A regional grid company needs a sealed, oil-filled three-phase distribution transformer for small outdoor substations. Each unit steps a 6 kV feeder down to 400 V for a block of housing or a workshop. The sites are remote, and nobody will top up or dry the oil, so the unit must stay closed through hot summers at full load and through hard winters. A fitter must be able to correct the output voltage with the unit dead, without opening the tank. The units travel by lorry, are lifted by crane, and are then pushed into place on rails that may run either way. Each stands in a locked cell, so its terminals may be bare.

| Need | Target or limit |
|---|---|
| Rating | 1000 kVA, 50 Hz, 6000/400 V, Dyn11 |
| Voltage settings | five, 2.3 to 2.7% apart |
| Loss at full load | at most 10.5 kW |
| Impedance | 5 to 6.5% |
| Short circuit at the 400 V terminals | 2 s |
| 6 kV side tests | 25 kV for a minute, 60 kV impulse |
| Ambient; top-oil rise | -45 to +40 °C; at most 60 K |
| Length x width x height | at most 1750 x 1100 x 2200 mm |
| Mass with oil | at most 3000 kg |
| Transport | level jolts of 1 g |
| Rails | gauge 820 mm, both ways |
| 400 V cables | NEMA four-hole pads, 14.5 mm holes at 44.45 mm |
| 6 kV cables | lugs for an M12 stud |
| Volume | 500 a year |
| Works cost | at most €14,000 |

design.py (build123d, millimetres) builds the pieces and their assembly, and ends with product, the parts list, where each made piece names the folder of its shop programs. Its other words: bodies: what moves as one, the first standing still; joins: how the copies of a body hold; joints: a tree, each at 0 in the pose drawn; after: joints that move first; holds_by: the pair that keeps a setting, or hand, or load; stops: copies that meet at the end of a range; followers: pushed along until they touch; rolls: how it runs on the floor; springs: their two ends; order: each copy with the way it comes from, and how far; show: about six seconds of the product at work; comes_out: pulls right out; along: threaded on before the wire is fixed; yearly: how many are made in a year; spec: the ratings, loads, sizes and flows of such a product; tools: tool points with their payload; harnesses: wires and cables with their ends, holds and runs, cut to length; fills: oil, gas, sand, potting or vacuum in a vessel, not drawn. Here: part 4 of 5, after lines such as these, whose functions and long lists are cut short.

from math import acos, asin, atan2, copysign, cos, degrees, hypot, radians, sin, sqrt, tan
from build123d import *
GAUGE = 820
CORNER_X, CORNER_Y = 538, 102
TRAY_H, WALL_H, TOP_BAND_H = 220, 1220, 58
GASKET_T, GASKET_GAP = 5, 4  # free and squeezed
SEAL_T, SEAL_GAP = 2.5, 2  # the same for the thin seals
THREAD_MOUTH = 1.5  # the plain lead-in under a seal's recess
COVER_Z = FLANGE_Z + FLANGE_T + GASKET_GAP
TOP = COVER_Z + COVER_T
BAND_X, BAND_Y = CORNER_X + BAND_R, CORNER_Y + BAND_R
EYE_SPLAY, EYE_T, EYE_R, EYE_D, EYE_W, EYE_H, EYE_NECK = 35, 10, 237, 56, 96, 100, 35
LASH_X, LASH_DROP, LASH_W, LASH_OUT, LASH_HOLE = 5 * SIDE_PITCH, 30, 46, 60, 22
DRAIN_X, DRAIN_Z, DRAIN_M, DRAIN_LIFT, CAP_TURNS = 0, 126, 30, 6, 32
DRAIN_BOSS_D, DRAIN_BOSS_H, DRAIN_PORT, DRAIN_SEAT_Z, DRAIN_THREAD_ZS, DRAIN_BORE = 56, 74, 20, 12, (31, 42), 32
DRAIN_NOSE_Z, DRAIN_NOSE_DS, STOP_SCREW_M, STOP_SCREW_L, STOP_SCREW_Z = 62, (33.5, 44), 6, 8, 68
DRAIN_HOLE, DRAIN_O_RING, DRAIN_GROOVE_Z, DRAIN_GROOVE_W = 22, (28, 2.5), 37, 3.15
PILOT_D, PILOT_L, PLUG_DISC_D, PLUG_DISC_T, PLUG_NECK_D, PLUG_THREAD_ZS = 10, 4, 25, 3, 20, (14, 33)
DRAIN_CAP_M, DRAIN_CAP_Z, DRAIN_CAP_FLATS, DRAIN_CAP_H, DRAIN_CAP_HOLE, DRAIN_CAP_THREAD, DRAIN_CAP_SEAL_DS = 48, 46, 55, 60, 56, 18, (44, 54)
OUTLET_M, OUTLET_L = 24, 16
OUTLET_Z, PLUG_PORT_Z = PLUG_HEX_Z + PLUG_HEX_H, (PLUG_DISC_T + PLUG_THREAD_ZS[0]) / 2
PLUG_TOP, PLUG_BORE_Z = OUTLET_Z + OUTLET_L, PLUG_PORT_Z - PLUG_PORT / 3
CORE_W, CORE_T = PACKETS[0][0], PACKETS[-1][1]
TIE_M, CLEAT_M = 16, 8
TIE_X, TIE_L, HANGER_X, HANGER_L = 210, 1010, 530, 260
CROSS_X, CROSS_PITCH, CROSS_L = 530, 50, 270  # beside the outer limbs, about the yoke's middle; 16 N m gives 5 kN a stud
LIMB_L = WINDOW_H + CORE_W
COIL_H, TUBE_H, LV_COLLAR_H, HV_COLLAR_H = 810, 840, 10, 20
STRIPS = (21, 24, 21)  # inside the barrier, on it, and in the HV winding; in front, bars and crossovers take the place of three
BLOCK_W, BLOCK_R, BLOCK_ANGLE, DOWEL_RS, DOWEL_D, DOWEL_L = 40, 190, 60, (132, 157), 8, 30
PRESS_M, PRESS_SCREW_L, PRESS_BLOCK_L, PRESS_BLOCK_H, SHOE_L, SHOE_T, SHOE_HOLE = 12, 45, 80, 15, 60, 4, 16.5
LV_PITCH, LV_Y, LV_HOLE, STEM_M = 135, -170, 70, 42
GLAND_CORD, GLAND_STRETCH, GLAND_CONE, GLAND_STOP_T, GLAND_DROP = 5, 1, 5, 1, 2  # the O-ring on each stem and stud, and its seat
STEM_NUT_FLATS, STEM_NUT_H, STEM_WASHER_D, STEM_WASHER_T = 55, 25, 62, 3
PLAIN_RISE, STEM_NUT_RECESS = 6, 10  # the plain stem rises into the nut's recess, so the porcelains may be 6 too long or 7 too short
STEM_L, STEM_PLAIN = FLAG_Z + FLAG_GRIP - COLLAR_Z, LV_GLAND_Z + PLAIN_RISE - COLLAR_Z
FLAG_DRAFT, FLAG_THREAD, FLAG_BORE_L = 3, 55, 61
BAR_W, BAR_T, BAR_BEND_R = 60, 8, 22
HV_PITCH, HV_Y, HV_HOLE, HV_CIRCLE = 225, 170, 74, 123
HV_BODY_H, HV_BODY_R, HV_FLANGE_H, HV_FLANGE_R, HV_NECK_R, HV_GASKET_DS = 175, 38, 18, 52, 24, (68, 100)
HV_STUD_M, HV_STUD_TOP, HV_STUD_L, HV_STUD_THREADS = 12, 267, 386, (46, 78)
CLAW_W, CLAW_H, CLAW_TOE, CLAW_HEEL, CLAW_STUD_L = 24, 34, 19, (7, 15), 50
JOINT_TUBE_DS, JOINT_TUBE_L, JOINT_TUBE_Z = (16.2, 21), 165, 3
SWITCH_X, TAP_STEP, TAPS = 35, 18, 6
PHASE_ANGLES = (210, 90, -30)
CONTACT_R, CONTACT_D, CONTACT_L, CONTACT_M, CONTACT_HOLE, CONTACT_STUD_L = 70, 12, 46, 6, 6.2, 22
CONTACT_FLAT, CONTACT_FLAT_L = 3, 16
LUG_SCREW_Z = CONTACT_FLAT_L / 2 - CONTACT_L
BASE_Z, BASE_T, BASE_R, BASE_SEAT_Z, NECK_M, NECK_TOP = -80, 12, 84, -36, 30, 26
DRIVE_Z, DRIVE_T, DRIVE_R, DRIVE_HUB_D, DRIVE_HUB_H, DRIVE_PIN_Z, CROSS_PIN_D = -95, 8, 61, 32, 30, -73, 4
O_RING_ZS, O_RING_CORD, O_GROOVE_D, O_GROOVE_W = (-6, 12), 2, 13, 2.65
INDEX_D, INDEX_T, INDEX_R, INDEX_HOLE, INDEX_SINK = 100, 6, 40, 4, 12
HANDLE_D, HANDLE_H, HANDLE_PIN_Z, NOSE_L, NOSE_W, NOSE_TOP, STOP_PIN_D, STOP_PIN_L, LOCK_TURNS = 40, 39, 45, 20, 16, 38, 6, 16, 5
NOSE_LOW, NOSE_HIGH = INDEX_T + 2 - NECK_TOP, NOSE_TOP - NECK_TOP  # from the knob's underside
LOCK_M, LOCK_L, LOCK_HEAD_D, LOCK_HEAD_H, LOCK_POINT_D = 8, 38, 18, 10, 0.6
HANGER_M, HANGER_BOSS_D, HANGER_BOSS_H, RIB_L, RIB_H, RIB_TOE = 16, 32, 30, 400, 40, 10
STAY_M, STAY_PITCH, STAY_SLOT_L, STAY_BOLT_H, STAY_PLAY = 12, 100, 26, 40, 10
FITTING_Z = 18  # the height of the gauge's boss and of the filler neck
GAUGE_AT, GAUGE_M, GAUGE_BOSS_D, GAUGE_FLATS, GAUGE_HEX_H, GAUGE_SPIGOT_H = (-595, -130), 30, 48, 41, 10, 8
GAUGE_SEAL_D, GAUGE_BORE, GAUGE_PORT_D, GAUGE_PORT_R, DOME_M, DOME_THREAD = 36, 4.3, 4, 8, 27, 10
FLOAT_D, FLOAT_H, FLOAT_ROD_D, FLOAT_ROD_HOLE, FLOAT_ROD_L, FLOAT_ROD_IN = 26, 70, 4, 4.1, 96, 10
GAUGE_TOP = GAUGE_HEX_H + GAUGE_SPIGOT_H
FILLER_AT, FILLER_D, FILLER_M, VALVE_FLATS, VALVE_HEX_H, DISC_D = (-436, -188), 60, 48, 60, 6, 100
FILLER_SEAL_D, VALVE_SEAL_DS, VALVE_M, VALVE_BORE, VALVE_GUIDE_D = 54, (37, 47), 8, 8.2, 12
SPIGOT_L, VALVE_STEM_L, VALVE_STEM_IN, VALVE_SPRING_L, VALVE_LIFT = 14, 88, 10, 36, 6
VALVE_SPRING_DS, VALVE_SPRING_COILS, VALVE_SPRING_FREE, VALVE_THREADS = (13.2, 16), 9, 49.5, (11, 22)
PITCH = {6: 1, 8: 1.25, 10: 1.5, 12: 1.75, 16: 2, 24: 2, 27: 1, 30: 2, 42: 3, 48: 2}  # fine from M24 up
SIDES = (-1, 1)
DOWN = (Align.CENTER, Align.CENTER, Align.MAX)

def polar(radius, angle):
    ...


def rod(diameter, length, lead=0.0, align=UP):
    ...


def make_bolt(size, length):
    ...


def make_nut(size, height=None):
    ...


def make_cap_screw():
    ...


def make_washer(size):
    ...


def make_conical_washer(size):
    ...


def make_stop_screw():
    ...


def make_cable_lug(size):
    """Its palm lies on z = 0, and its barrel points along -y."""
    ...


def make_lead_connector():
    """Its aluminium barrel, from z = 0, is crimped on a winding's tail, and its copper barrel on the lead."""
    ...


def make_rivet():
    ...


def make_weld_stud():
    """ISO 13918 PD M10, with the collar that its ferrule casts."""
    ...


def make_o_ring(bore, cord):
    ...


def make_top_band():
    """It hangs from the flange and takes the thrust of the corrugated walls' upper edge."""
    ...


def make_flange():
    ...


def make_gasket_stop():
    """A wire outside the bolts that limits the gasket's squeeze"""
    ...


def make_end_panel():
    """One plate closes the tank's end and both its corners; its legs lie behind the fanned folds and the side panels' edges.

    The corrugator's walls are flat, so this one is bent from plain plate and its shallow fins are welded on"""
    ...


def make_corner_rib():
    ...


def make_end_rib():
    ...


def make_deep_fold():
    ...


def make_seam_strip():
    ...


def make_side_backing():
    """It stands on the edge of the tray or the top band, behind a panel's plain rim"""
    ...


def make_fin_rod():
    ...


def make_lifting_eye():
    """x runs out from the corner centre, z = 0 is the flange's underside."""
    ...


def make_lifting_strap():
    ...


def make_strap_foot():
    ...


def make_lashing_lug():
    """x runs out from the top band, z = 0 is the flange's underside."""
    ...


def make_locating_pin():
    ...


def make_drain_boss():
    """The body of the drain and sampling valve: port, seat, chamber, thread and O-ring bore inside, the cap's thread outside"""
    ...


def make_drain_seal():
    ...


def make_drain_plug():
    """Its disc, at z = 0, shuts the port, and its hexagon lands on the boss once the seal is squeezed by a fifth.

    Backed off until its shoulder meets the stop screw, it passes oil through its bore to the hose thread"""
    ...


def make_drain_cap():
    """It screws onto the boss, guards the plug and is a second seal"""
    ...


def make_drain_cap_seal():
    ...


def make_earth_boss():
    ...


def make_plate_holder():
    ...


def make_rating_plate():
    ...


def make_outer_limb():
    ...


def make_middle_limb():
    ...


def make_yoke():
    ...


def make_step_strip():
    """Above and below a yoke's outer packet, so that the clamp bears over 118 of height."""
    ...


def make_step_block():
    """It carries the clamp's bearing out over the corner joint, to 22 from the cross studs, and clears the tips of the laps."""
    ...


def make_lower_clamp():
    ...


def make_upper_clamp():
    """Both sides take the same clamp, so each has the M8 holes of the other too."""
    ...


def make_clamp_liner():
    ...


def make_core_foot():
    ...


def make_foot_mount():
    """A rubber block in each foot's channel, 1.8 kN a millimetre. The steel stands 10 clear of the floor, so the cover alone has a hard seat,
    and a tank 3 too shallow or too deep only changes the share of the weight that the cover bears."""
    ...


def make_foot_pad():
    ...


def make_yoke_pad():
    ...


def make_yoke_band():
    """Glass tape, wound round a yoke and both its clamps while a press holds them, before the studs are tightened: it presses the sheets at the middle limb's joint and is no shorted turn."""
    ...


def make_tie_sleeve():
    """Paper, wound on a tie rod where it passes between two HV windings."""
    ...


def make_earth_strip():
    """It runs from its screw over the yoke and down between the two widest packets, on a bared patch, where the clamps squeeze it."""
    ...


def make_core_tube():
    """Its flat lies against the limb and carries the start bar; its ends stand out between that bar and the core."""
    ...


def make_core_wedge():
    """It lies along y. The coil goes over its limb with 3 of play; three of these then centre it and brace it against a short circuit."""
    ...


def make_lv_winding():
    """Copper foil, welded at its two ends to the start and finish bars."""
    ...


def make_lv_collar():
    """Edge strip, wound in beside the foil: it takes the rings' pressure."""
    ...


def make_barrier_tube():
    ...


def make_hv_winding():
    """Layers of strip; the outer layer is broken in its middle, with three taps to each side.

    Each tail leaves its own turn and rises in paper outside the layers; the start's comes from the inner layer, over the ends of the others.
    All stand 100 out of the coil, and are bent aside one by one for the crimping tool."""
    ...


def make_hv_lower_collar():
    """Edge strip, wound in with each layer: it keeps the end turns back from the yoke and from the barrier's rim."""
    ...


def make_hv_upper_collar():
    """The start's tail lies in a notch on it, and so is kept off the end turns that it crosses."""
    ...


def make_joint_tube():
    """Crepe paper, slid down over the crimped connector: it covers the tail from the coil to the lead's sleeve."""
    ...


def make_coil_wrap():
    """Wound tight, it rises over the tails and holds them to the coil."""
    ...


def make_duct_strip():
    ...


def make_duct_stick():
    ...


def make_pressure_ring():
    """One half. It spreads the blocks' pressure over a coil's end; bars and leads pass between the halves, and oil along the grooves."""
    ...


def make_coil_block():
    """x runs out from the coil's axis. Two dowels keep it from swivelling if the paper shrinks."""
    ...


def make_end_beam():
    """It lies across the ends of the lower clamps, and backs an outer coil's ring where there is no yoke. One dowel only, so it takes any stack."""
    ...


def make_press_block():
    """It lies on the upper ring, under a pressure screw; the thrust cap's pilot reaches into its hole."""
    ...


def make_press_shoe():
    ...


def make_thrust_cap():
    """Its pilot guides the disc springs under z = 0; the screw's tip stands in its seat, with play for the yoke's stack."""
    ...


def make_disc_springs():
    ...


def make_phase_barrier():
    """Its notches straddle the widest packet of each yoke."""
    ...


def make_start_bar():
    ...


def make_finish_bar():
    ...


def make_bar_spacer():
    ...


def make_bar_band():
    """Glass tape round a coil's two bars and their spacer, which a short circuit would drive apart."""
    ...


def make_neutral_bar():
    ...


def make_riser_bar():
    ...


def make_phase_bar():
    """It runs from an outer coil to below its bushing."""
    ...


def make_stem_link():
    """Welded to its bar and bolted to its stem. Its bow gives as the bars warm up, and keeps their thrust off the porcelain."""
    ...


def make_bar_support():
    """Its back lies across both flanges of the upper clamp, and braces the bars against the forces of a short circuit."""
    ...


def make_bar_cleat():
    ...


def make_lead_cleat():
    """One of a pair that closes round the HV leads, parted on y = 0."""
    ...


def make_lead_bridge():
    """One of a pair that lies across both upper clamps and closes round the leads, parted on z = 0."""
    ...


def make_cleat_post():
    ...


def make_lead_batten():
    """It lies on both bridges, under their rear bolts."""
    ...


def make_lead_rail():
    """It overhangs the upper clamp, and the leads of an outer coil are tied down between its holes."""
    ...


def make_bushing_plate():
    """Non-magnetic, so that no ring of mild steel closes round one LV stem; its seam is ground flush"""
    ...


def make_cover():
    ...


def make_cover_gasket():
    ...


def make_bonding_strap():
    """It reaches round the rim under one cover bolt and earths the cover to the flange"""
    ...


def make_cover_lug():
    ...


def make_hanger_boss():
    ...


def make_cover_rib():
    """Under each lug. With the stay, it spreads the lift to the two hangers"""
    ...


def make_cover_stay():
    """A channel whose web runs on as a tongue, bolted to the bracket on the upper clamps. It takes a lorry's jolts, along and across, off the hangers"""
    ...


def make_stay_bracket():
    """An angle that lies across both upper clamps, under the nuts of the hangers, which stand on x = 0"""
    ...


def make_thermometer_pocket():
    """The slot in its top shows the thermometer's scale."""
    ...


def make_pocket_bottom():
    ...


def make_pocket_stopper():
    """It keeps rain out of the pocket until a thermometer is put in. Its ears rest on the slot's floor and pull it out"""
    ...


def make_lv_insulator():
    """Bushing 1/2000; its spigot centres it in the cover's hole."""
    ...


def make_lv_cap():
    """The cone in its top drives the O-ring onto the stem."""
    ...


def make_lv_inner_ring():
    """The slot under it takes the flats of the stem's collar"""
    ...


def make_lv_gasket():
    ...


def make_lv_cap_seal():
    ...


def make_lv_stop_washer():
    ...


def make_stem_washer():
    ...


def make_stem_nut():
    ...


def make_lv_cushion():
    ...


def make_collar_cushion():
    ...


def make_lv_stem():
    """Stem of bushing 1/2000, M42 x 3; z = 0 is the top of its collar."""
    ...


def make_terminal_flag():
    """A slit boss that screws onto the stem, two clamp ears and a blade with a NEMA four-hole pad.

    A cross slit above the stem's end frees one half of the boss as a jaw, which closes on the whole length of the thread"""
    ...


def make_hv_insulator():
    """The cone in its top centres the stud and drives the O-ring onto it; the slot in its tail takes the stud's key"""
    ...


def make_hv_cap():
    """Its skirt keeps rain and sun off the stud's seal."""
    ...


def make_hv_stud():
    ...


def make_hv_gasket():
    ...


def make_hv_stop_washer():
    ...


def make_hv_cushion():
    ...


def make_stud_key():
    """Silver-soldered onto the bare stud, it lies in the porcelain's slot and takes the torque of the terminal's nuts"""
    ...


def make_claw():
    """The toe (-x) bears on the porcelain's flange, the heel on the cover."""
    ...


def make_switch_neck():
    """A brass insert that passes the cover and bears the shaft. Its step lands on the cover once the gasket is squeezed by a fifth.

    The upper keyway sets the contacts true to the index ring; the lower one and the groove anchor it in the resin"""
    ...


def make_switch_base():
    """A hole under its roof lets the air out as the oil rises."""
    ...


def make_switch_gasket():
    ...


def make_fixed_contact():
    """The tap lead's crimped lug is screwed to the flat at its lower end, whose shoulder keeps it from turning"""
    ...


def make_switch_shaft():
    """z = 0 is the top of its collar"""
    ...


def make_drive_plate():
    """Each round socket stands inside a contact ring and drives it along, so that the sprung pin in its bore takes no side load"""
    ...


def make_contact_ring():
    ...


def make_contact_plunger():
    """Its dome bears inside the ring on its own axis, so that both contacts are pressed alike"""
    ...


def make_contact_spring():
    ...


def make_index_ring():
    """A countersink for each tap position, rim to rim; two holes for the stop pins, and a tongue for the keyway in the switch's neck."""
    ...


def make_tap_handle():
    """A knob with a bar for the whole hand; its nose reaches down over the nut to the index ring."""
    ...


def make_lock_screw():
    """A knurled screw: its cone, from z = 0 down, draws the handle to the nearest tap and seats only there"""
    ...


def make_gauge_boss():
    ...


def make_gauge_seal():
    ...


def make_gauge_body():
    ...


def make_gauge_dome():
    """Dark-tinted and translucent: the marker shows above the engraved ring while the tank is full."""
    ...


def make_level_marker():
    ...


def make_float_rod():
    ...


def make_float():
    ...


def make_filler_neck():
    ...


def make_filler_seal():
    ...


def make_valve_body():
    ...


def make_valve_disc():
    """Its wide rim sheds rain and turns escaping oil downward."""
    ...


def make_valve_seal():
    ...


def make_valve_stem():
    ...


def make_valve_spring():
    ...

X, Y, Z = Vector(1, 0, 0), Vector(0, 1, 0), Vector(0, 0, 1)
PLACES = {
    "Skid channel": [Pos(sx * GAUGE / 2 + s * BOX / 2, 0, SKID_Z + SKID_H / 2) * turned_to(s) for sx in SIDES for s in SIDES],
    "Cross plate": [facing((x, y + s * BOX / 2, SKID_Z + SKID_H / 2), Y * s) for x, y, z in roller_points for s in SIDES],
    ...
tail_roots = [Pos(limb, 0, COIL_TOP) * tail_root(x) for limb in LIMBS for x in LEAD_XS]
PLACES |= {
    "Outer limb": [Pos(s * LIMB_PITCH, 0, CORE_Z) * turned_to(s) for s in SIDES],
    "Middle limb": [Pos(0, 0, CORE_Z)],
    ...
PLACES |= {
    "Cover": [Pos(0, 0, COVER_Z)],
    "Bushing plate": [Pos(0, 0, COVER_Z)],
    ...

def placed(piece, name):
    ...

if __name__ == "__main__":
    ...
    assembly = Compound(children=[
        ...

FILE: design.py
        *placed(make_end_panel(), "End panel"),  # End panel
        *placed(make_side_backing(), "Side backing"),  # Side backing
        *placed(make_end_rib(), "End rib"),  # End rib
        *placed(make_deep_fold(), "Deep fold"),  # Deep fold
        *placed(make_corner_rib(), "Corner rib"),  # Corner rib
        *placed(make_seam_strip(), "Seam strip"),  # Seam strip
        *placed(make_fin_rod(), "Fin rod"),  # Fin rod
        *placed(make_top_band(), "Top band"),  # Top band

        *placed(make_flange(), "Flange"),  # Flange
        *placed(make_gasket_stop(), "Gasket stop"),  # Gasket stop
        *placed(make_lifting_eye(), "Lifting eye"),  # Lifting eye
        *placed(make_lifting_strap(), "Lifting strap"),  # Lifting strap
        *placed(make_strap_foot(), "Strap foot"),  # Strap foot
        *placed(make_lashing_lug(), "Lashing lug"),  # Lashing lug
        *placed(make_locating_pin(), "Locating pin"),  # Locating pin
        *placed(make_drain_boss(), "Drain boss"),  # Drain boss
        *placed(make_drain_seal(), "Drain seal"),  # Drain seal
        *placed(make_drain_plug(), "Drain plug"),  # Drain plug
        *placed(make_o_ring(*DRAIN_O_RING), "Drain O-ring"),  # Drain O-ring
        *placed(make_stop_screw(), "Stop screw"),  # Stop screw
        *placed(make_drain_cap(), "Drain cap"),  # Drain cap
        *placed(make_drain_cap_seal(), "Drain cap seal"),  # Drain cap seal
        *placed(make_earth_boss(), "Earth boss"),  # Earth boss
        *placed(make_washer(12), "Earth washer"),  # Earth washer
        *placed(make_bolt(12, 25), "Earth bolt"),  # Earth bolt
        *placed(make_plate_holder(), "Plate holder"),  # Plate holder
        *placed(make_rating_plate(), "Rating plate"),  # Rating plate
        *placed(make_rivet(), "Plate rivet"),  # Plate rivet
        *placed(make_outer_limb(), "Outer limb"),  # Outer limb
        *placed(make_middle_limb(), "Middle limb"),  # Middle limb
        *placed(make_yoke(), "Yoke"),  # Yoke
        *placed(make_lower_clamp(), "Lower clamp"),  # Lower clamp
        *placed(make_upper_clamp(), "Upper clamp"),  # Upper clamp
        *placed(make_clamp_liner(), "Clamp liner"),  # Clamp liner
        *placed(make_step_strip(), "Step strip"),  # Step strip
        *placed(make_step_block(), "Step block"),  # Step block
        *placed(rod(TIE_M, CROSS_L, 1, DOWN), "Cross stud"),  # Cross stud
        *placed(make_washer(16), "Cross washer"),  # Cross washer
        *placed(make_nut(16), "Cross nut"),  # Cross nut
        *placed(make_yoke_pad(), "Yoke pad"),  # Yoke pad
        *placed(make_yoke_band(), "Yoke band"),  # Yoke band
        *placed(make_tie_sleeve(), "Tie sleeve"),  # Tie sleeve
        *placed(rod(TIE_M, TIE_L, 1, DOWN), "Tie rod"),  # Tie rod
        *placed(make_washer(16), "Tie washer"),  # Tie washer
        *placed(make_nut(16), "Tie nut"),  # Tie nut
        *placed(make_core_foot(), "Core foot"),  # Core foot
        *placed(make_foot_pad(), "Foot pad"),  # Foot pad
        *placed(make_foot_mount(), "Foot mount"),  # Foot mount
        *placed(make_bolt(12, 35), "Foot bolt"),  # Foot bolt
        *placed(make_washer(12), "Foot washer"),  # Foot washer
        *placed(make_nut(12), "Foot nut"),  # Foot nut
        *placed(make_earth_strip(), "Earth strip"),  # Earth strip
        *placed(make_washer(8), "Strip washer"),  # Strip washer
        *placed(make_bolt(8, 12), "Strip screw"),  # Strip screw
        *placed(make_core_tube(), "Core tube"),  # Core tube
        *placed(make_core_wedge(), "Core wedge"),  # Core wedge
        *placed(make_lv_winding(), "LV winding"),  # LV winding
        *placed(make_lv_collar(), "LV collar"),  # LV collar
        *placed(make_barrier_tube(), "Barrier tube"),  # Barrier tube
        *placed(make_hv_winding(), "HV winding"),  # HV winding
        *placed(make_hv_lower_collar(), "HV lower collar"),  # HV lower collar
        *placed(make_hv_upper_collar(), "HV upper collar"),  # HV upper collar
        *placed(make_coil_wrap(), "Coil wrap"),  # Coil wrap
        *placed(make_lead_connector(), "Lead connector"),  # Lead connector
        *placed(make_joint_tube(), "Joint tube"),  # Joint tube
        *placed(make_duct_stick(), "Duct stick"),  # Duct stick
        *placed(make_duct_strip(), "Duct strip"),  # Duct strip
        *placed(make_pressure_ring(), "Pressure ring"),  # Pressure ring
        *placed(make_coil_block(), "Coil block"),  # Coil block
        *placed(make_end_beam(), "End beam"),  # End beam
        *placed(rod(DOWEL_D, DOWEL_L, 1), "Block dowel"),  # Block dowel
        *placed(make_press_block(), "Press block"),  # Press block
        *placed(make_press_shoe(), "Press shoe"),  # Press shoe
        *placed(make_disc_springs(), "Disc springs"),  # Disc springs
        *placed(make_thrust_cap(), "Thrust cap"),  # Thrust cap
        *placed(make_bolt(PRESS_M, PRESS_SCREW_L), "Pressure screw"),  # Pressure screw
        *placed(make_nut(PRESS_M), "Pressure nut"),  # Pressure nut
        *placed(make_phase_barrier(), "Phase barrier"),  # Phase barrier
        *placed(make_start_bar(), "Start bar"),  # Start bar
        *placed(make_finish_bar(), "Finish bar"),  # Finish bar
        *placed(make_bar_spacer(), "Bar spacer"),  # Bar spacer
        *placed(make_bar_band(), "Bar band"),  # Bar band
        *placed(make_neutral_bar(), "Neutral bar"),  # Neutral bar
        *placed(make_riser_bar(), "Riser bar"),  # Riser bar
        *placed(make_phase_bar(), "Phase bar"),  # Phase bar
        *placed(make_stem_link(), "Stem link"),  # Stem link
        *placed(make_bolt(12, 50), "Link bolt"),  # Link bolt
        *placed(make_conical_washer(12), "Link washer"),  # Link washer
        *placed(make_nut(12), "Link nut"),  # Link nut
        *placed(make_bar_support(), "Bar support"),  # Bar support
        *placed(make_bar_cleat(), "Bar cleat"),  # Bar cleat
        *placed(make_washer(8), "Support washer"),  # Support washer
        *placed(make_bolt(8, 120), "Support bolt"),  # Support bolt
        *placed(make_bolt(8, 70), "Jaw bolt"),  # Jaw bolt
        *placed(make_washer(8), "Jaw washer"),  # Jaw washer
        *placed(make_nut(8), "Jaw nut"),  # Jaw nut
        *placed(make_lead_rail(), "Lead rail"),  # Lead rail
        *placed(make_cap_screw(), "Rail screw"),  # Rail screw
        *placed(make_cleat_post(), "Cleat post"),  # Cleat post
        *placed(make_lead_cleat(), "Lead cleat"),  # Lead cleat
        *placed(make_washer(8), "Cleat washer"),  # Cleat washer
        *placed(make_bolt(8, 120), "Cleat bolt"),  # Cleat bolt
        *placed(make_lead_bridge(), "Lead bridge"),  # Lead bridge
        *placed(make_lead_batten(), "Lead batten"),  # Lead batten
        *placed(make_washer(8), "Bridge washer"),  # Bridge washer
        *placed(make_bolt(8, 80), "Bridge bolt"),  # Bridge bolt
        *placed(rod(HANGER_M, HANGER_L, 1, DOWN), "Hanger"),  # Hanger
        *placed(make_washer(16), "Hanger washer"),  # Hanger washer
        *placed(make_nut(16), "Hanger nut"),  # Hanger nut
        *placed(make_nut(16, 8), "Lock nut"),  # Lock nut
        *placed(make_cover(), "Cover"),  # Cover
        *placed(make_bushing_plate(), "Bushing plate"),  # Bushing plate
        *placed(make_cover_gasket(), "Cover gasket"),  # Cover gasket
        *placed(make_bonding_strap(), "Bonding strap"),  # Bonding strap
        *placed(make_bolt(10, 50), "Cover bolt"),  # Cover bolt
        *placed(make_washer(10), "Cover washer"),  # Cover washer
        *placed(make_nut(10), "Cover nut"),  # Cover nut
        *placed(make_cover_lug(), "Cover lug"),  # Cover lug
        *placed(make_cover_rib(), "Cover rib"),  # Cover rib
        *placed(make_cover_stay(), "Cover stay"),  # Cover stay
        *placed(make_stay_bracket(), "Stay bracket"),  # Stay bracket
        *placed(make_bolt(STAY_M, 35), "Stay bolt"),  # Stay bolt
        *placed(make_washer(STAY_M), "Stay washer"),  # Stay washer
        *placed(make_nut(STAY_M), "Stay nut"),  # Stay nut
        *placed(make_hanger_boss(), "Hanger boss"),  # Hanger boss
        *placed(make_thermometer_pocket(), "Thermometer pocket"),  # Thermometer pocket
        *placed(make_pocket_bottom(), "Pocket bottom"),  # Pocket bottom
        *placed(make_pocket_stopper(), "Pocket stopper"),  # Pocket stopper
        *placed(make_lv_gasket(), "LV gasket"),  # LV gasket
        *placed(make_lv_insulator(), "LV insulator"),  # LV insulator
        *placed(make_lv_cap_seal(), "LV cap seal"),  # LV cap seal
        *placed(make_lv_cap(), "LV cap"),  # LV cap
        *placed(make_o_ring(STEM_M - GLAND_STRETCH, GLAND_CORD), "LV stem seal"),  # LV stem seal
        *placed(make_lv_stop_washer(), "LV stop washer"),  # LV stop washer
        *placed(make_stem_washer(), "Stem washer"),  # Stem washer
        *placed(make_stem_nut(), "Stem nut"),  # Stem nut
        *placed(make_lv_cushion(), "LV cushion"),  # LV cushion
        *placed(make_collar_cushion(), "Collar cushion"),  # Collar cushion
        *placed(make_lv_inner_ring(), "LV inner ring"),  # LV inner ring
        *placed(make_lv_stem(), "LV stem"),  # LV stem
        *placed(make_terminal_flag(), "Terminal flag"),  # Terminal flag
        *placed(make_bolt(10, 45), "Flag bolt"),  # Flag bolt
        *placed(make_conical_washer(10), "Flag washer"),  # Flag washer
        *placed(make_nut(10), "Flag nut"),  # Flag nut
        *placed(make_hv_gasket(), "HV gasket"),  # HV gasket
        *placed(make_hv_insulator(), "HV insulator"),  # HV insulator
        *placed(make_o_ring(HV_STUD_M - GLAND_STRETCH, GLAND_CORD), "HV stud seal"),  # HV stud seal
        *placed(make_hv_stop_washer(), "HV stop washer"),  # HV stop washer
        *placed(make_hv_cap(), "HV cap"),  # HV cap
        *placed(make_hv_stud(), "HV stud"),  # HV stud
        *placed(make_hv_cushion(), "HV cushion"),  # HV cushion
        *placed(make_stud_key(), "Stud key"),  # Stud key
        *placed(make_cable_lug(12), "Delta lug"),  # Delta lug
        *placed(make_washer(12), "Stud washer"),  # Stud washer
        *placed(make_nut(12), "Stud nut"),  # Stud nut
        *placed(make_claw(), "Claw"),  # Claw
        *placed(make_weld_stud(), "Claw stud"),  # Claw stud
        *placed(make_washer(10), "Claw washer"),  # Claw washer
        *placed(make_nut(10), "Claw nut"),  # Claw nut
        *placed(make_switch_base(), "Switch base"),  # Switch base
        *placed(make_switch_neck(), "Switch neck"),  # Switch neck
        *placed(make_switch_gasket(), "Switch gasket"),  # Switch gasket
        *placed(make_nut(NECK_M, 15), "Switch nut"),  # Switch nut
        *placed(make_fixed_contact(), "Fixed contact"),  # Fixed contact
        *placed(make_washer(6), "Contact washer"),  # Contact washer
        *placed(make_nut(6), "Contact nut"),  # Contact nut
        *placed(make_cable_lug(6), "Tap lug"),  # Tap lug
        *placed(make_conical_washer(6), "Lug washer"),  # Lug washer
        *placed(make_bolt(6, 12), "Lug screw"),  # Lug screw
        *placed(make_switch_shaft(), "Switch shaft"),  # Switch shaft
        *placed(make_o_ring(O_GROOVE_D, O_RING_CORD), "Shaft O-ring"),  # Shaft O-ring
        *placed(make_drive_plate(), "Drive plate"),  # Drive plate
        *placed(rod(CROSS_PIN_D, DRIVE_HUB_D, 0.4), "Cross pin"),  # Cross pin
        *placed(make_contact_ring(), "Contact ring"),  # Contact ring
        *placed(make_contact_plunger(), "Contact plunger"),  # Contact plunger
        *placed(make_contact_spring(), "Contact spring"),  # Contact spring
        *placed(make_index_ring(), "Index ring"),  # Index ring
        *placed(rod(STOP_PIN_D, STOP_PIN_L, 0.6), "Stop pin"),  # Stop pin
        *placed(make_tap_handle(), "Tap handle"),  # Tap handle
        *placed(make_lock_screw(), "Lock screw"),  # Lock screw
        *placed(make_gauge_boss(), "Gauge boss"),  # Gauge boss
        *placed(make_gauge_seal(), "Gauge seal"),  # Gauge seal
        *placed(make_gauge_body(), "Gauge body"),  # Gauge body
        *placed(make_gauge_dome(), "Gauge dome"),  # Gauge dome
        *placed(make_level_marker(), "Level marker"),  # Level marker
        *placed(make_float_rod(), "Float rod"),  # Float rod
        *placed(make_float(), "Float"),  # Float
        *placed(make_filler_neck(), "Filler neck"),  # Filler neck
        *placed(make_filler_seal(), "Filler seal"),  # Filler seal
        *placed(make_valve_body(), "Valve body"),  # Valve body
        *placed(make_valve_seal(), "Valve seal"),  # Valve seal
        *placed(make_valve_disc(), "Valve disc"),  # Valve disc
        *placed(make_valve_stem(), "Valve stem"),  # Valve stem
        *placed(make_valve_spring(), "Valve spring"),  # Valve spring
        *placed(make_washer(8), "Valve washer"),  # Valve washer
        *placed(make_nut(8), "Valve nut"),  # Valve nut
    ])


# ======== The product

STEEL, BRASS, NBR, BOARD = "mild steel S235", "brass C360", "rubber NBR", "pressboard"
PAINT, YELLOW_ZINC, RUBBER, PAPER = "#535652 paint", "#b9a04e yellow zinc steel", "black rubber", "#b08a55 card"
BRASS_PART = {"material": "brass", "finish": "brass"}


def made(material, finish, *names):
    return {name: {"folder": name.lower().replace(" ", "_"), "material": material, "finish": finish} for name in names}


def thread(male, size, start, end, x=0):
    return {"male": male, "d": size, "pitch": PITCH[size], "from": [x, 0, start], "to": [x, 0, end]}


def cross_thread(size, start, end, z):
    return {"male": False, "d": size, "pitch": PITCH[size], "from": [start, 0, z], "to": [end, 0, z]}


def every(name):
    return [f"{name}-{k + 1}" for k in range(len(PLACES[name]))]


def share(name, k, of):
    """The k-th of so many equal runs of a piece's copies."""
    size = len(PLACES[name]) // of
    return every(name)[k * size:(k + 1) * size]


def duct_strips(phase, duct):
    first = sum(STRIPS[:duct])
    return share("Duct strip", phase, 3)[first:first + STRIPS[duct]]


def joined(how, name, *others):
    """Each copy with its own copy of each other piece, where both are listed in the same order."""
    return [[copy, every(other)[k * len(PLACES[other]) // len(PLACES[name])], how] for other in others for k, copy in enumerate(every(name))]


def put(way, travel, *items):
    """One step for each item: a list of copies, or a piece's name for all its copies."""
    return [{"put": every(item) if isinstance(item, str) else item, "from": list(way), "travel": travel} for item in items]


def put_round(route, *items):
    """Like put, for copies that come in round a corner; route gives the moves from a copy's position outward."""
    steps = []
    for item in items:
        ways = {}
        for copy in every(item) if isinstance(item, str) else item:
            name, _, number = copy.rpartition("-")
            moves = route(PLACES[name][int(number) - 1].position)
            ways.setdefault(tuple(tuple(round(v, 2) for v in move) for move in moves), []).append(copy)
        steps += [{"put": copies, "path": path} for path, copies in ways.items()]
    return steps


def out_of_clamp(lift):
    return lambda at: [Z * lift, Y * copysign(150, at.Y)]


def from_under_sheds(at):
    bushing = Vector(HV_PITCH * round(at.X / HV_PITCH), HV_Y, at.Z)
    off_stud = CLAW_STUD_L + 2 - max(at.Z - TOP, GASKET_GAP + HV_FLANGE_H)
    return [Z * off_stud, (at - bushing).normalized() * 30, Z * HV_STUD_TOP]


def from_behind_links(at):
    return [Y * 25, X * LV_PITCH / 2, Y * -200]


def from_behind_switch(at):
    out = Vector(at.X - SWITCH_X, at.Y).normalized()
    return [out * 40, X * (copysign(HV_PITCH - 50, out.X) - at.X - 40 * out.X), Y * 400]


def from_under_flange(at):
    at_end = abs(at.Y) - CORNER_Y < (abs(at.X) - CORNER_X) * tan(radians(EYE_SPLAY))
    return [Z * -30, X * copysign(150, at.X) if at_end else Y * copysign(280, at.Y)]


def off_hanger(at):
    return [Z * (COVER_Z - HANGER_L - 5 - at.Z), X * copysign(150, at.X)]


def from_behind_tails(at):
    return [Z * 60, Y * copysign(34, at.Y), Z * 200]


def wound(*copies):
    return {"put": list(copies), "in_place": "wound"}


pieces = {
    **made(STEEL, PAINT, "Skid channel", "Cross plate", "Gusset", "Floor", "Front tray wall", "Rear tray wall", "Seam strip", "Fin rod", "Top band",
           "Flange", "Gasket stop", "Lifting eye", "Lifting strap", "Strap foot", "Locating pin", "Drain boss", "Earth boss", "Plate holder",
           "Cover", "Cover lug", "Cover rib", "Hanger boss", "Thermometer pocket", "Pocket bottom", "Index ring", "Gauge boss", "Filler neck",
           "Side backing", "Lashing lug", "Lower frame", "Foot guide", "Clamp guide", "End panel", "End rib", "Corner rib", "Cover stay"),
    **made("steel S355MC", PAINT, "Side panel", "Deep fold"),
    **made("stainless steel 304", PAINT, "Bushing plate"),
    **made("cast iron", "#5d5c5a paint", "Roller"),
    **made(STEEL, YELLOW_ZINC, "Roller spacer"),
    **made("steel C45", YELLOW_ZINC, "Axle"),
    **made("aluminium 5052-H32", "aluminium", "Rating plate"),
    **made("grain-oriented electrical steel", "#7a7f86 steel", "Outer limb", "Middle limb", "Yoke"),
    **made(STEEL, "#8a3f2c paint", "Lower clamp", "Upper clamp", "Core foot", "Stay bracket"),
    **made(STEEL, "steel", "Press shoe"),
    **made("steel C45", "steel", "Thrust cap"),
    **made(BOARD, PAPER, "Clamp liner", "Foot pad", "Yoke pad", "Duct strip", "Phase barrier", "LV cushion", "Collar cushion", "HV cushion"),
    **made("aramid paper", "#d9d2a8 card", "LV stop washer", "HV stop washer"),
    **made("insulation winding", PAPER, "Core tube", "Barrier tube", "Coil wrap", "LV collar", "HV lower collar", "HV upper collar", "Tie sleeve", "Joint tube"),
    **made("insulation winding", "#d9d2a8 plastic", "Yoke band", "Bar band"),
    **made("copper winding", "copper", "LV winding"),
    **made("aluminium winding", "#a8451c enamel", "HV winding"),
    **made("densified wood", "beech", "Coil block", "Core wedge", "Cleat post", "Lead cleat", "Lead bridge", "Lead rail", "Bar support", "Bar cleat",
           "Duct stick", "Bar spacer", "Pressure ring", "End beam", "Press block", "Step strip", "Step block", "Lead batten"),
    **made("copper ETP", "copper", "Start bar", "Finish bar", "Neutral bar", "Riser bar", "Phase bar"),
    **made("copper ETP", "tin", "Earth strip", "Bonding strap", "LV stem"),
    **made("laminated busbar copper", "tin", "Stem link"),  # a pack of plain tinned foils, with no film between them
    **made("copper ETP", "silver", "Contact ring"),
    **made(BRASS, "silver", "Fixed contact"),
    **made("porcelain", "#d2cec6 glaze", "LV insulator", "LV inner ring", "HV insulator"),
    **made("porcelain", "#f2f3f4 glaze", "LV cap"),
    **made("brass CW617N", "#827f6a tin", "Terminal flag"),
    **made(BRASS, "tin", "HV cap", "Drain plug", "Drain cap"),
    **made(BRASS, "brass", "HV stud", "Stud key", "Stem nut", "Contact plunger", "Switch neck"),
    **made("brass C260", "tin", "Stem washer"),
    **made(BRASS, PAINT, "Gauge body", "Valve body"),
    **made("aluminium 6063-T6", "aluminium", "Claw"),
    **made("aluminium 6061-T6", "aluminium", "Valve disc", "Float rod"),
    **made("aluminium 6061-T6", PAINT, "Tap handle"),
    **made("stainless steel 303", "stainless steel", "Lock screw", "Valve stem"),
    **made("cast epoxy", "#6b3a26 plastic", "Switch base"),
    **made("phenolic laminate", "#7a4a2a plastic", "Switch shaft", "Drive plate"),
    **made("PSU", "#46283a plastic", "Gauge dome"),
    **made("PA6", "#7a1f35 plastic", "Level marker"),
    **made(NBR, RUBBER, "Drain seal", "Cover gasket", "LV gasket", "LV cap seal", "HV gasket", "Switch gasket", "Foot mount",
           "Gauge seal", "Filler seal", "Valve seal", "Drain cap seal"),  # a low-temperature compound
    **made("rubber CR", RUBBER, "Pocket stopper"),
    **made("spring steel", "steel", "Contact spring", "Valve spring"),
    **{name: {"bought": size} for size, names in {
        "ISO4017 M6x12": ["Lug screw"], "ISO4026 M6x8": ["Stop screw"], "ISO4017 M8x12": ["Strip screw"], "ISO4017 M8x70": ["Jaw bolt"], "ISO4017 M8x80": ["Bridge bolt"],
        "ISO4017 M10x45": ["Flag bolt"], "ISO4017 M10x50": ["Cover bolt"], "ISO4017 M12x45": ["Pressure screw"], "ISO4017 M12x50": ["Link bolt"],
        "ISO4762 M8x16": ["Rail screw"], "ISO4017 M8x120": ["Support bolt", "Cleat bolt"], "ISO4017 M12x25": ["Earth bolt"], "ISO4017 M12x35": ["Foot bolt", "Stay bolt"],
        "ISO4032 M8": ["Jaw nut", "Valve nut"], "ISO4032 M10": ["Flag nut", "Cover nut", "Claw nut"], "ISO4032 M12": ["Foot nut", "Link nut", "Pressure nut", "Stay nut"],
        "ISO7040 M16": ["Axle nut"], "ISO4032 M16": ["Cross nut", "Tie nut", "Hanger nut"], "ISO4035 M30x2": ["Switch nut"],
        "ISO7089 M8": ["Strip washer", "Bridge washer", "Cleat washer", "Support washer", "Jaw washer", "Valve washer"], "ISO7089 M10": ["Cover washer", "Claw washer"],
        "ISO7089 M12": ["Earth washer", "Foot washer", "Stay washer"], "ISO7089 M16": ["Axle washer", "Cross washer", "Tie washer", "Hanger washer"],
        f"ROD M16x{CROSS_L}": ["Cross stud"], f"ROD M16x{TIE_L}": ["Tie rod"], f"ROD M16x{HANGER_L}": ["Hanger"],
        "ISO4035 M16": ["Lock nut"], "RIVET 3x3": ["Plate rivet"]}.items() for name in names},
    "Stud nut": {"bought": "ISO4032 M12", **BRASS_PART},
    "Stud washer": {"bought": "ISO7089 M12", **BRASS_PART},
    "Contact nut": {"bought": "ISO4032 M6", **BRASS_PART},
    "Contact washer": {"bought": "ISO7089 M6", **BRASS_PART},
    "Shaft O-ring": {"bought": "ORING 13x2", "material": NBR},
    "Drain O-ring": {"bought": "ORING 28x2.5", "material": NBR},
    "LV stem seal": {"bought": "ORING 41x5", "material": NBR},
    "HV stud seal": {"bought": "ORING 11x5", "material": NBR},
    "Cross pin": {"bought": "spring pin ISO 8752 4 x 32", "material": "stainless spring steel 301", "finish": "stainless steel", "grams": 2},
    "Stop pin": {"bought": "spring pin ISO 8752 6 x 16", "material": "stainless spring steel 301", "finish": "stainless steel", "grams": 2},
    **{name: {"bought": f"conical washer DIN 6796 {size}", "finish": "zinc steel", "grams": grams}
       for name, size, grams in (("Lug washer", 6, 1.4), ("Flag washer", 10, 6), ("Link washer", 12, 12))},
    "Block dowel": {"bought": "beech dowel 8 x 30", "material": "beech", "finish": "beech", "grams": 1},
    "Disc springs": {"bought": "disc springs DIN 2093 A 31.5, stack of 6", "material": "spring steel", "finish": "blackened steel", "grams": 47},
    "Lead connector": {"bought": "bimetal crimp connector, aluminium 50 mm2 to copper 25 mm2", "material": "aluminium 1350", "finish": "aluminium", "grams": 40},
    "Tap lug": {"bought": "crimp tube lug 25 mm2, hole M6", "material": "copper ETP", "finish": "tin", "grams": 12},
    "Delta lug": {"bought": "crimp tube lug 25 mm2, hole M12", "material": "copper ETP", "finish": "tin", "grams": 15},
    "Claw stud": {"bought": "weld stud M10 x 50", "material": "stainless steel 304", "finish": "stainless steel", "grams": 28,
                  "threads": [thread(True, 10, 10, CLAW_STUD_L)]},
    "Float": {"bought": "hard nitrile float 26 x 70", "finish": "black plastic", "grams": 10},
}
for name in ("Cover bolt", "Cover washer", "Cover nut", "Axle washer", "Axle nut"):
    pieces[name]["finish"] = YELLOW_ZINC
for name in ("Earth bolt", "Earth washer", "Flag bolt", "Flag washer", "Flag nut", "Claw washer", "Claw nut", "Switch nut"):
    pieces[name] |= {"material": "stainless steel 304", "finish": "stainless steel"}
for name in ("Bridge bolt", "Bridge washer", "Rail screw", "Cleat bolt", "Cleat washer"):  # glass-epoxy, so that no earthed metal stands among the HV leads
    pieces[name] |= {"material": "G10 laminate", "finish": "#c9c48a plastic"}
for name, threads in {
    "Drain boss": [thread(False, DRAIN_M, *DRAIN_THREAD_ZS), thread(True, DRAIN_CAP_M, DRAIN_CAP_Z, DRAIN_NOSE_Z),
                   cross_thread(STOP_SCREW_M, DRAIN_NOSE_DS[0] / 2, DRAIN_NOSE_DS[1] / 2, STOP_SCREW_Z)],
    "Drain plug": [thread(True, DRAIN_M, *PLUG_THREAD_ZS), thread(True, OUTLET_M, OUTLET_Z, PLUG_TOP)],
    "Drain cap": [thread(False, DRAIN_CAP_M, 0, DRAIN_CAP_THREAD)],
    "LV stem": [thread(True, STEM_M, STEM_PLAIN, STEM_L)],
    "Stem nut": [thread(False, STEM_M, STEM_NUT_RECESS, STEM_NUT_H)],
    "Terminal flag": [thread(False, STEM_M, 0, FLAG_THREAD)],
    "HV stud": [thread(True, HV_STUD_M, 0, HV_STUD_THREADS[0]), thread(True, HV_STUD_M, HV_STUD_L - HV_STUD_THREADS[1], HV_STUD_L)],
    "Switch neck": [thread(True, NECK_M, 0, NECK_TOP)],
    "Fixed contact": [thread(True, CONTACT_M, BASE_T - 2, CONTACT_STUD_L), cross_thread(CONTACT_M, -CONTACT_D / 2, CONTACT_FLAT, LUG_SCREW_Z)],
    "Tap handle": [thread(False, LOCK_M, NOSE_LOW, NOSE_HIGH, INDEX_R)],
    "Lock screw": [thread(True, LOCK_M, 0, LOCK_L)],
    "Gauge boss": [thread(False, GAUGE_M, 0, FITTING_Z - SEAL_GAP - THREAD_MOUTH)],
    "Gauge body": [thread(True, GAUGE_M, 0, -SPIGOT_L), thread(True, DOME_M, GAUGE_HEX_H, GAUGE_TOP)],
    "Gauge dome": [thread(False, DOME_M, 0, DOME_THREAD)],
    "Filler neck": [thread(False, FILLER_M, 0, FITTING_Z - SEAL_GAP - THREAD_MOUTH)],
    "Valve body": [thread(True, FILLER_M, 0, -SPIGOT_L)],
    "Valve disc": [thread(False, VALVE_M, 0, VALVE_THREADS[0])],
    "Valve stem": [thread(True, VALVE_M, 0, -VALVE_THREADS[0]), thread(True, VALVE_M, VALVE_THREADS[1] - VALVE_STEM_L, -VALVE_STEM_L)],
}.items():
    pieces[name]["threads"] = threads

# The wall's upright seams are laps. Each fanned fold is welded all round to its end panel on the bench, from outside, before the ribs.
# The side panels are then sealed from inside the open tank, by fillets along the edges of the seam strips and of the end panels' legs.
wall_runs = [[f"Seam strip-{k // 2 + 1}", f"Side panel-{k + 1}", f"Deep fold-{k + 1}", f"End panel-{k % 2 + 1}"] for k in range(4)]
tray_walls = ["Front tray wall-1", "Rear tray wall-1"]
risers = ["Phase bar-1", "Riser bar-1", "Phase bar-2", "Riser bar-2"]
joins = [  # MAG welds on steel, drawn-arc welds under the claw studs, TIG on copper
    *[[cross, channel, "weld"] for k in range(2) for cross in share("Cross plate", k, 2) for channel in share("Skid channel", k, 2)],
    *joined("weld", "Skid channel", "Floor"),
    *joined("weld", "Locating pin", "Floor"),
    *[[gusset, f"Skid channel-{k % 2 + 2}", "weld"] for k, gusset in enumerate(every("Gusset"))],
    [*tray_walls, "weld"],
    [*every("Top band"), "weld"],
    *[[wall, copy, "weld"] for wall in tray_walls for copy in ("Floor-1", "Lower frame-1")],
    *[[copy, wall, "weld"] for k, wall in enumerate(tray_walls) for name in ("Gusset", "Strap foot", "Foot guide") for copy in share(name, k, 2)],
    *[[a, b, "weld"] for strip, panel, fold, end in wall_runs for a, b in ((fold, end), (panel, end), (strip, panel))],
    *[join for name in ("End rib", "Corner rib") for join in joined("weld", name, "End panel")],  # stitches, which hold no oil
    *[join for name in ("Foot guide", "Clamp guide") for join in joined("weld", name, "Lower frame")],
    *[[copy, band, "weld"] for k, run in enumerate(wall_runs) for copy in run[k % 2:] for band in (tray_walls[k // 2], f"Top band-{k // 2 + 1}")],
    *[[strip, band, "weld"] for k in range(4) for strip, band in zip(share("Side backing", k, 4), (tray_walls[k // 2], f"Top band-{k // 2 + 1}"))],
    *[[tie, copy, "weld"] for k, tie in enumerate(every("Fin rod")) for name in ("Side panel", "Deep fold") for copy in share(name, k % 2, 2)],
    *joined("weld", "Side backing", "Side panel"),
    *joined("weld", "Top band", "Flange"),
    *joined("weld", "Gasket stop", "Flange"),  # stitches, once the flange is on its band
    *joined("weld", "Lifting eye", "Top band", "Flange"),
    *joined("weld", "Lifting strap", "Lifting eye", "Strap foot"),
    *joined("weld", "Lashing lug", "Top band", "Flange"),
    *joined("weld", "Drain boss", "Rear tray wall"),
    *joined("weld", "Earth boss", "Rear tray wall"),
    *joined("weld", "Plate holder", "Front tray wall", "Rear tray wall"),
    *joined("glue", "Foot pad", "Core foot"),
    *joined("glue", "Foot mount", "Core foot"),
    *[[liner, clamp, "glue"] for liner, clamp in zip(every("Clamp liner"), every("Lower clamp") + every("Upper clamp"))],
    *joined("glue", "Yoke pad", "Yoke", "Yoke band"),
    *joined("glue", "Step strip", "Yoke"),
    *[[block, f"Outer limb-{k % 2 + 1}", "glue"] for k, block in enumerate(every("Step block"))],
    *[[band, clamp, "glue"] for k, name in enumerate(("Lower clamp", "Upper clamp")) for band in share("Yoke band", k, 2) for clamp in every(name)],
    *[[barrier, "Coil wrap-2", "glue"] for barrier in every("Phase barrier")],
    *joined("weld", "Start bar", "LV winding", "Neutral bar"),  # the foil's seam is dressed flush before it is wound
    *joined("weld", "Finish bar", "LV winding"),
    *[[a, b, "weld"] for a, b in zip([*every("Finish bar"), "Neutral bar-1"], risers)],
    *[[link, riser, "weld"] for link, riser in zip(every("Stem link"), risers)],
    *[join for name in ("Bar spacer", "Bar band") for join in joined("glue", name, "Start bar", "Finish bar")],
    *joined("glue", "LV winding", "Core tube"),  # resin-dotted paper bonds each coil as it dries
    *joined("glue", "LV collar", "LV winding", "Core tube"),
    *joined("glue", "Core wedge", "Core tube"),
    *joined("glue", "Tie sleeve", "Tie rod"),
    *[join for name in ("HV lower collar", "HV upper collar", "Coil wrap") for join in joined("glue", name, "HV winding")],
    *joined("glue", "Duct stick", "LV winding"),

    *[[strip, f"{name}-{phase + 1}", "glue"] for phase in range(3)
      for duct, names in enumerate([["LV winding", "Barrier tube"], ["Barrier tube", "HV winding"], ["HV winding"]])
      for strip in duct_strips(phase, duct) for name in names],
    *[[dowel, wood, "glue"] for dowel, wood in zip(every("Block dowel"), [block for block in every("Coil block") for r in DOWEL_RS] + every("End beam"))],
    *[[block, f"Pressure ring-{k // 2 + 1}", "glue"] for k, block in enumerate(every("Coil block") + every("Press block"))],
    *[[beam, half, "glue"] for beam, half in zip(every("End beam"), ("Pressure ring-1", "Pressure ring-6"))],
    *joined("glue", "Press shoe", "Press block"),
    *joined("crimp", "Lead connector", "HV winding"),
    *joined("glue", "Joint tube", "Lead connector"),
    *joined("overmould", "Switch base", "Switch neck"),
    *[join for name in ("Cover lug", "Cover rib", "Hanger boss", "Thermometer pocket", "Index ring", "Gauge boss", "Filler neck", "Claw stud") for join in joined("weld", name, "Cover")],
    *joined("weld", "Cover stay", "Cover", "Cover rib"),
    *joined("solder", "Stud key", "HV stud"),  # silver solder, with a torch, on the bench
    *joined("weld", "Bushing plate", "Cover"),  # from both sides, with 309L wire
    *joined("weld", "Pocket bottom", "Thermometer pocket"),
    *joined("press", "Pocket stopper", "Thermometer pocket"),
    *joined("clamp", "Terminal flag", "LV stem"),
    *joined("press", "Stop pin", "Index ring"),
    ["Cross pin-1", "Drive plate-1", "press"],
    ["Cross pin-2", "Tap handle-1", "press"],
    *joined("glue", "Float rod", "Float", "Level marker"),
    *joined("glue", "Gauge dome", "Gauge body"),  # epoxy seals and locks its thread
    *joined("glue", "Valve seal", "Valve disc"),
    *joined("glue", "Drain seal", "Drain plug"),
    # Thread locker, where a screw in the oil has neither lock nut nor conical washer
    *joined("glue", "Valve stem", "Valve disc"),
    *joined("glue", "Stop screw", "Drain boss"),
    *joined("glue", "Contact nut", "Fixed contact"),
    *joined("glue", "Foot nut", "Foot bolt"),
    *joined("glue", "Jaw nut", "Jaw bolt"),
    *joined("glue", "Stay nut", "Stay bolt"),
    *joined("glue", "Switch nut", "Switch neck"),
    *[[screw, clamp, "glue"] for clamp, names in zip(every("Upper clamp"), (["Strip screw", "Support bolt"], ["Rail screw", "Cleat bolt"]))
      for name in names for screw in every(name)],
    *joined("glue", "Bridge bolt", "Upper clamp"),
]

tank_steps = [
    {"put": every("Skid channel")},
    *put(Z, 80, "Cross plate", "Floor", "Locating pin"),
    *put(Z, 240, "Front tray wall", "Lower frame"),
    *put(Y, BAND_Y + 20, "Rear tray wall"),
    *put(Z, 240, "Gusset", "Strap foot", "Foot guide", "Clamp guide"),
    *put(Y, 30, "Drain boss", "Earth boss"),
    *put(-X, 30, "Plate holder"),
    *[{"group": f"end {k + 1}", "steps": [{"put": [panel]}, *put(Z, WALL_H, every("Deep fold")[k::2], share("End rib", k, 2), share("Corner rib", k, 2))]}
      for k, panel in enumerate(every("End panel"))],
    *put(Z, WALL_H + 20, ["@end 1"], ["@end 2"], "Seam strip", "Side panel", "Side backing"),
    *put(Z, 80, ["Top band-1"], ["Top band-2"], share("Fin rod", 1, 2), "Lifting strap", "Lifting eye", "Flange", "Gasket stop"),
    *put(-Z, 20, share("Fin rod", 0, 2)),
    *put_round(lambda at: [Y * copysign(LASH_OUT, at.Y)], "Lashing lug"),
    *put(Z, 110, "Roller", "Roller spacer"),
    *[step for k, s in enumerate(SIDES) for step in put(X * s, 210, share("Axle", k, 2))],
    *put_round(lambda at: [X * copysign(50, at.X - copysign(GAUGE / 2, at.X)), Y * copysign(150, at.Y)], "Axle washer", "Axle nut"),
    *put(-X, 40, "Rating plate", "Plate rivet"),
    {"group": "drain plug", "steps": [{"put": ["Drain plug-1"]}, *put(-Y, 50, "Drain O-ring", "Drain seal")]},
    *put(Y, 80, "Drain cap seal", ["@drain plug"]),
    *put_round(lambda at: [X * -20, Y * 300], "Stop screw"),
    *put(Y, 80, "Drain cap", ["Earth washer-1"], ["Earth washer-2"], "Earth bolt"),
]


def coil_steps(phase):
    # A coil is wound outward from its tube, and its bars, sticks, strips and collars go in as it grows
    n = phase + 1
    spacers = [share("Duct stick", phase, 3), *[duct_strips(phase, k) for k in range(3)]]
    return [{"put": [f"LV winding-{n}"]}, *put(Y, 30, [f"Start bar-{n}"]), *put(-Y, 100, [f"Finish bar-{n}"]), *put(-Z, TUBE_H, [f"Core tube-{n}"]),
            wound(*share("LV collar", phase, 3)), *put(-Z, COIL_H, *spacers[:2]), wound(f"Barrier tube-{n}"), *put(-Z, COIL_H, spacers[2]),
            wound(f"HV winding-{n}"), wound(f"HV lower collar-{n}", f"HV upper collar-{n}"), *put(-Z, COIL_H, spacers[3]), wound(f"Coil wrap-{n}"),
            *[step for root, connector, tube in zip(tail_roots, share("Lead connector", phase, 3), share("Joint tube", phase, 3))
              for step in put(root.z_axis.direction, JOINT_TUBE_L, [connector], [tube])]]


def nut_set(name, k):
    """The k-th four washers, nuts and lock nuts on the cross studs, tie rods or hangers."""
    first = {"Cross": 0, "Tie": 4, "Hanger": 6}[name]
    return [every(piece)[4 * n:4 * n + 4] for piece, n in ((f"{name} washer", k), (f"{name} nut", k), ("Lock nut", first + k))]


def filling_steps(level):
    return [*put_round(lambda at: [Y * copysign(22, at.Y), Z * CORE_W], share("Step strip", level, 2)),
            *put_round(lambda at: [X * copysign(CORE_W, at.X)], share("Step block", level, 2))]


def clamping_steps(level):
    return [*put(Z * SIDES[level], 20, share("Yoke pad", level, 2)[::2]), wound(*share("Yoke band", level, 2)), *put(-Y, CROSS_L, share("Cross stud", level, 2)),
            *[step for k, s in enumerate(SIDES) for step in put(Y * s, 40, *nut_set("Cross", 2 * k + level))]]


spoke_ways = [Vector(*polar(1, angle)) for angle in PHASE_ANGLES]
rotor_steps = [
    {"put": ["Drive plate-1"]},
    *[step for k, way in enumerate(spoke_ways) for step in put(way, 30, [f"Contact spring-{k + 1}"], [f"Contact plunger-{k + 1}"])],
    *put(Z, 80, "Contact ring", "Switch shaft", "Shaft O-ring"),
    *put(-Y, 40, ["Cross pin-1"]),
]
switch_steps = [
    {"put": ["Switch neck-1"]},
    {"put": ["Switch base-1"], "in_place": "poured"},
    *put(-Z, 30, "Fixed contact"),
    *put(Z, 50, "Contact washer", "Contact nut", "Switch gasket"),
    {"group": "rotor", "steps": rotor_steps},
    *put(-Z, 190, ["@rotor"]),
]
stud_nuts = [every("Stud nut")[k::6] for k in range(6)]
stud_washers = [every("Stud washer")[k::4] for k in range(4)]
cover_steps = [
    {"put": ["Cover-1"]},
    *put(Z, 130, "Bushing plate", "Thermometer pocket", "Cover lug", "Index ring", "Gauge boss", "Filler neck", "Claw stud", "Stop pin"),
    *put(-Z, 50, "Pocket bottom", "Hanger boss", "Cover rib", "Cover stay"),
    *put(Z, 90, "HV gasket", "HV insulator"),
    *put_round(from_under_sheds, "Claw", "Claw washer", "Claw nut"),
    *[{"group": f"stud {n}", "steps": [{"put": [f"HV stud-{n}"]}, *put(-Z, 70, [f"Stud key-{n}"])]} for n in range(1, 4)],
    *put(-Z, HV_STUD_L, "HV cushion", *[[f"@stud {n}"] for n in range(1, 4)]),
    *put(Z, 110, "HV stud seal", "HV stop washer", "HV cap", stud_nuts[3], *stud_washers[2:], *stud_nuts[4:]),
    *put(Z, 30, "LV gasket", "LV insulator", "LV cap seal", "LV cap"),
    *put(-Z, 270, "LV cushion", "LV inner ring", "Collar cushion", "LV stem"),
    *put(Z, 120, "LV stem seal", "LV stop washer", "Stem washer", "Stem nut"),
    {"group": "switch", "steps": switch_steps},
    *put(-Z, 80, ["@switch"]),
    *put(Z, 60, "Switch nut", "Tap handle"),
    *put(-Y, 40, ["Cross pin-2"]),
    *put(Z, 50, "Lock screw"),
    *put(-Z, 70, "Hanger", *reversed(nut_set("Hanger", 0))),
    *put(-Z, 130, "Stay bracket"),  # its bolts are tightened once the hangers are set
    *put_round(lambda at: [X * copysign(60, at.X)], share("Stay washer", 0, 2), "Stay bolt"),
    *put_round(lambda at: [X * copysign(45, -at.X), Z * -100], share("Stay washer", 1, 2), "Stay nut"),
]
active_steps = [
    {"put": ["Yoke-1"]},
    *put(Z, CORE_W, "Outer limb", "Middle limb"),  # limbs and yokes are laid, and the upper yoke is laced in, sheet by sheet
    *filling_steps(0),
    *[step for k, s in enumerate(SIDES) for step in put(Y * s, 30, [f"Clamp liner-{k + 1}"], [f"Lower clamp-{k + 1}"])],
    *put(Z, 20, share("Yoke pad", 0, 2)[1::2]),
    *clamping_steps(0),
    *put(-Z, 30, "Foot pad", "Core foot"),
    *put_round(out_of_clamp(50), share("Foot washer", 0, 2), "Foot bolt"),
    *put(-Z, 40, share("Foot washer", 1, 2), "Foot nut", "Foot mount"),
    *put(Z, 40, "Block dowel", "Coil block", "End beam"),
    *put(Z, LIMB_L + 10, share("Pressure ring", 0, 2)),
    *[{"group": f"coil {phase + 1}", "steps": coil_steps(phase)} for phase in range(3)],
    *put(Z, LIMB_L + 10, *[[f"@coil {phase + 1}"] for phase in range(3)], "Core wedge", "Phase barrier", share("Pressure ring", 1, 2)),
    *[{"group": f"tie {n}", "steps": [{"put": [f"Tie rod-{n}"]}, wound(f"Tie sleeve-{n}")]} for n in range(1, 5)],
    *put(Z, TIE_L, *[[f"@tie {n}"] for n in range(1, 5)]),
    *put(Z, CORE_W + 60, "Press block", "Press shoe", "Disc springs", "Thrust cap", share("Yoke pad", 1, 2)[1::2], ["Yoke-2"]),
    *filling_steps(1),
    *put(Z, CORE_W + 60, share("Clamp liner", 1, 2), "Upper clamp"),
    *put(Z, 100, "Earth strip"),  # before the cross studs are tightened
    *clamping_steps(1),
    *[step for k, s in enumerate(SIDES) for step in put_round(out_of_clamp(40 * s), *nut_set("Tie", k))],
    *put_round(from_behind_tails, "Pressure nut", "Pressure screw"),  # two turns past touching, and so again once the coils are dried
    *put(Z, 80, "Strip washer", "Strip screw", share("Lead bridge", 0, 2)),
    *put(Z, 40, "Lead rail", "Rail screw"),
    *[{"group": f"riser {k + 1}", "steps": [{"put": [riser]}, *put(Z, 40, [f"Stem link-{k + 1}"])]} for k, riser in enumerate(risers)],
    *put(Z, 250, "Neutral bar", *[[f"@riser {n}"] for n in range(1, 5)]),
    *put_round(lambda at: [X * (BAR_W + 5), Y * -60], "Bar spacer"),
    wound(*every("Bar band")),
    *put(Z, 250, "Bar support"),
    *put(-Y, 130, "Bar cleat", "Support washer", "Support bolt", share("Jaw washer", 0, 2), "Jaw bolt"),
    *put_round(lambda at: [Y * 15, Z * 80], share("Jaw washer", 1, 2), "Jaw nut"),
    *put(Y, 120, "Cleat post", ["Lead cleat-1"], ["Lead cleat-2"], "Cleat washer", "Cleat bolt"),
    *put(Z, 80, share("Lead bridge", 1, 2), "Lead batten", "Bridge washer", "Bridge bolt"),
    {"group": "cover", "steps": cover_steps},
    *put(Z, 300, ["@cover"]),
    *put_round(off_hanger, *nut_set("Hanger", 1)),
    *put_round(from_behind_switch, "Tap lug", "Lug washer", "Lug screw"),
    *put_round(lambda at: [Z * -55, Y * 100], every("Delta lug")[::2], stud_washers[0], stud_nuts[0], every("Delta lug")[1::2], stud_washers[1], *stud_nuts[1:3]),
    *put(-Y, 50, share("Link washer", 0, 2), "Link bolt"),
    *put_round(from_behind_links, share("Link washer", 1, 2), "Link nut"),
]
gauge_steps = [{"put": ["Gauge body-1"]}, *put(Z, FLOAT_ROD_L, "Float rod", "Level marker", "Gauge dome"), *put(-Z, 20, "Float")]
valve_steps = [{"put": ["Valve disc-1"]},
               *put(-Z, VALVE_STEM_L, "Valve seal", "Valve stem", "Valve body", "Valve spring", "Valve washer", ["Valve nut-1"], ["Valve nut-2"])]
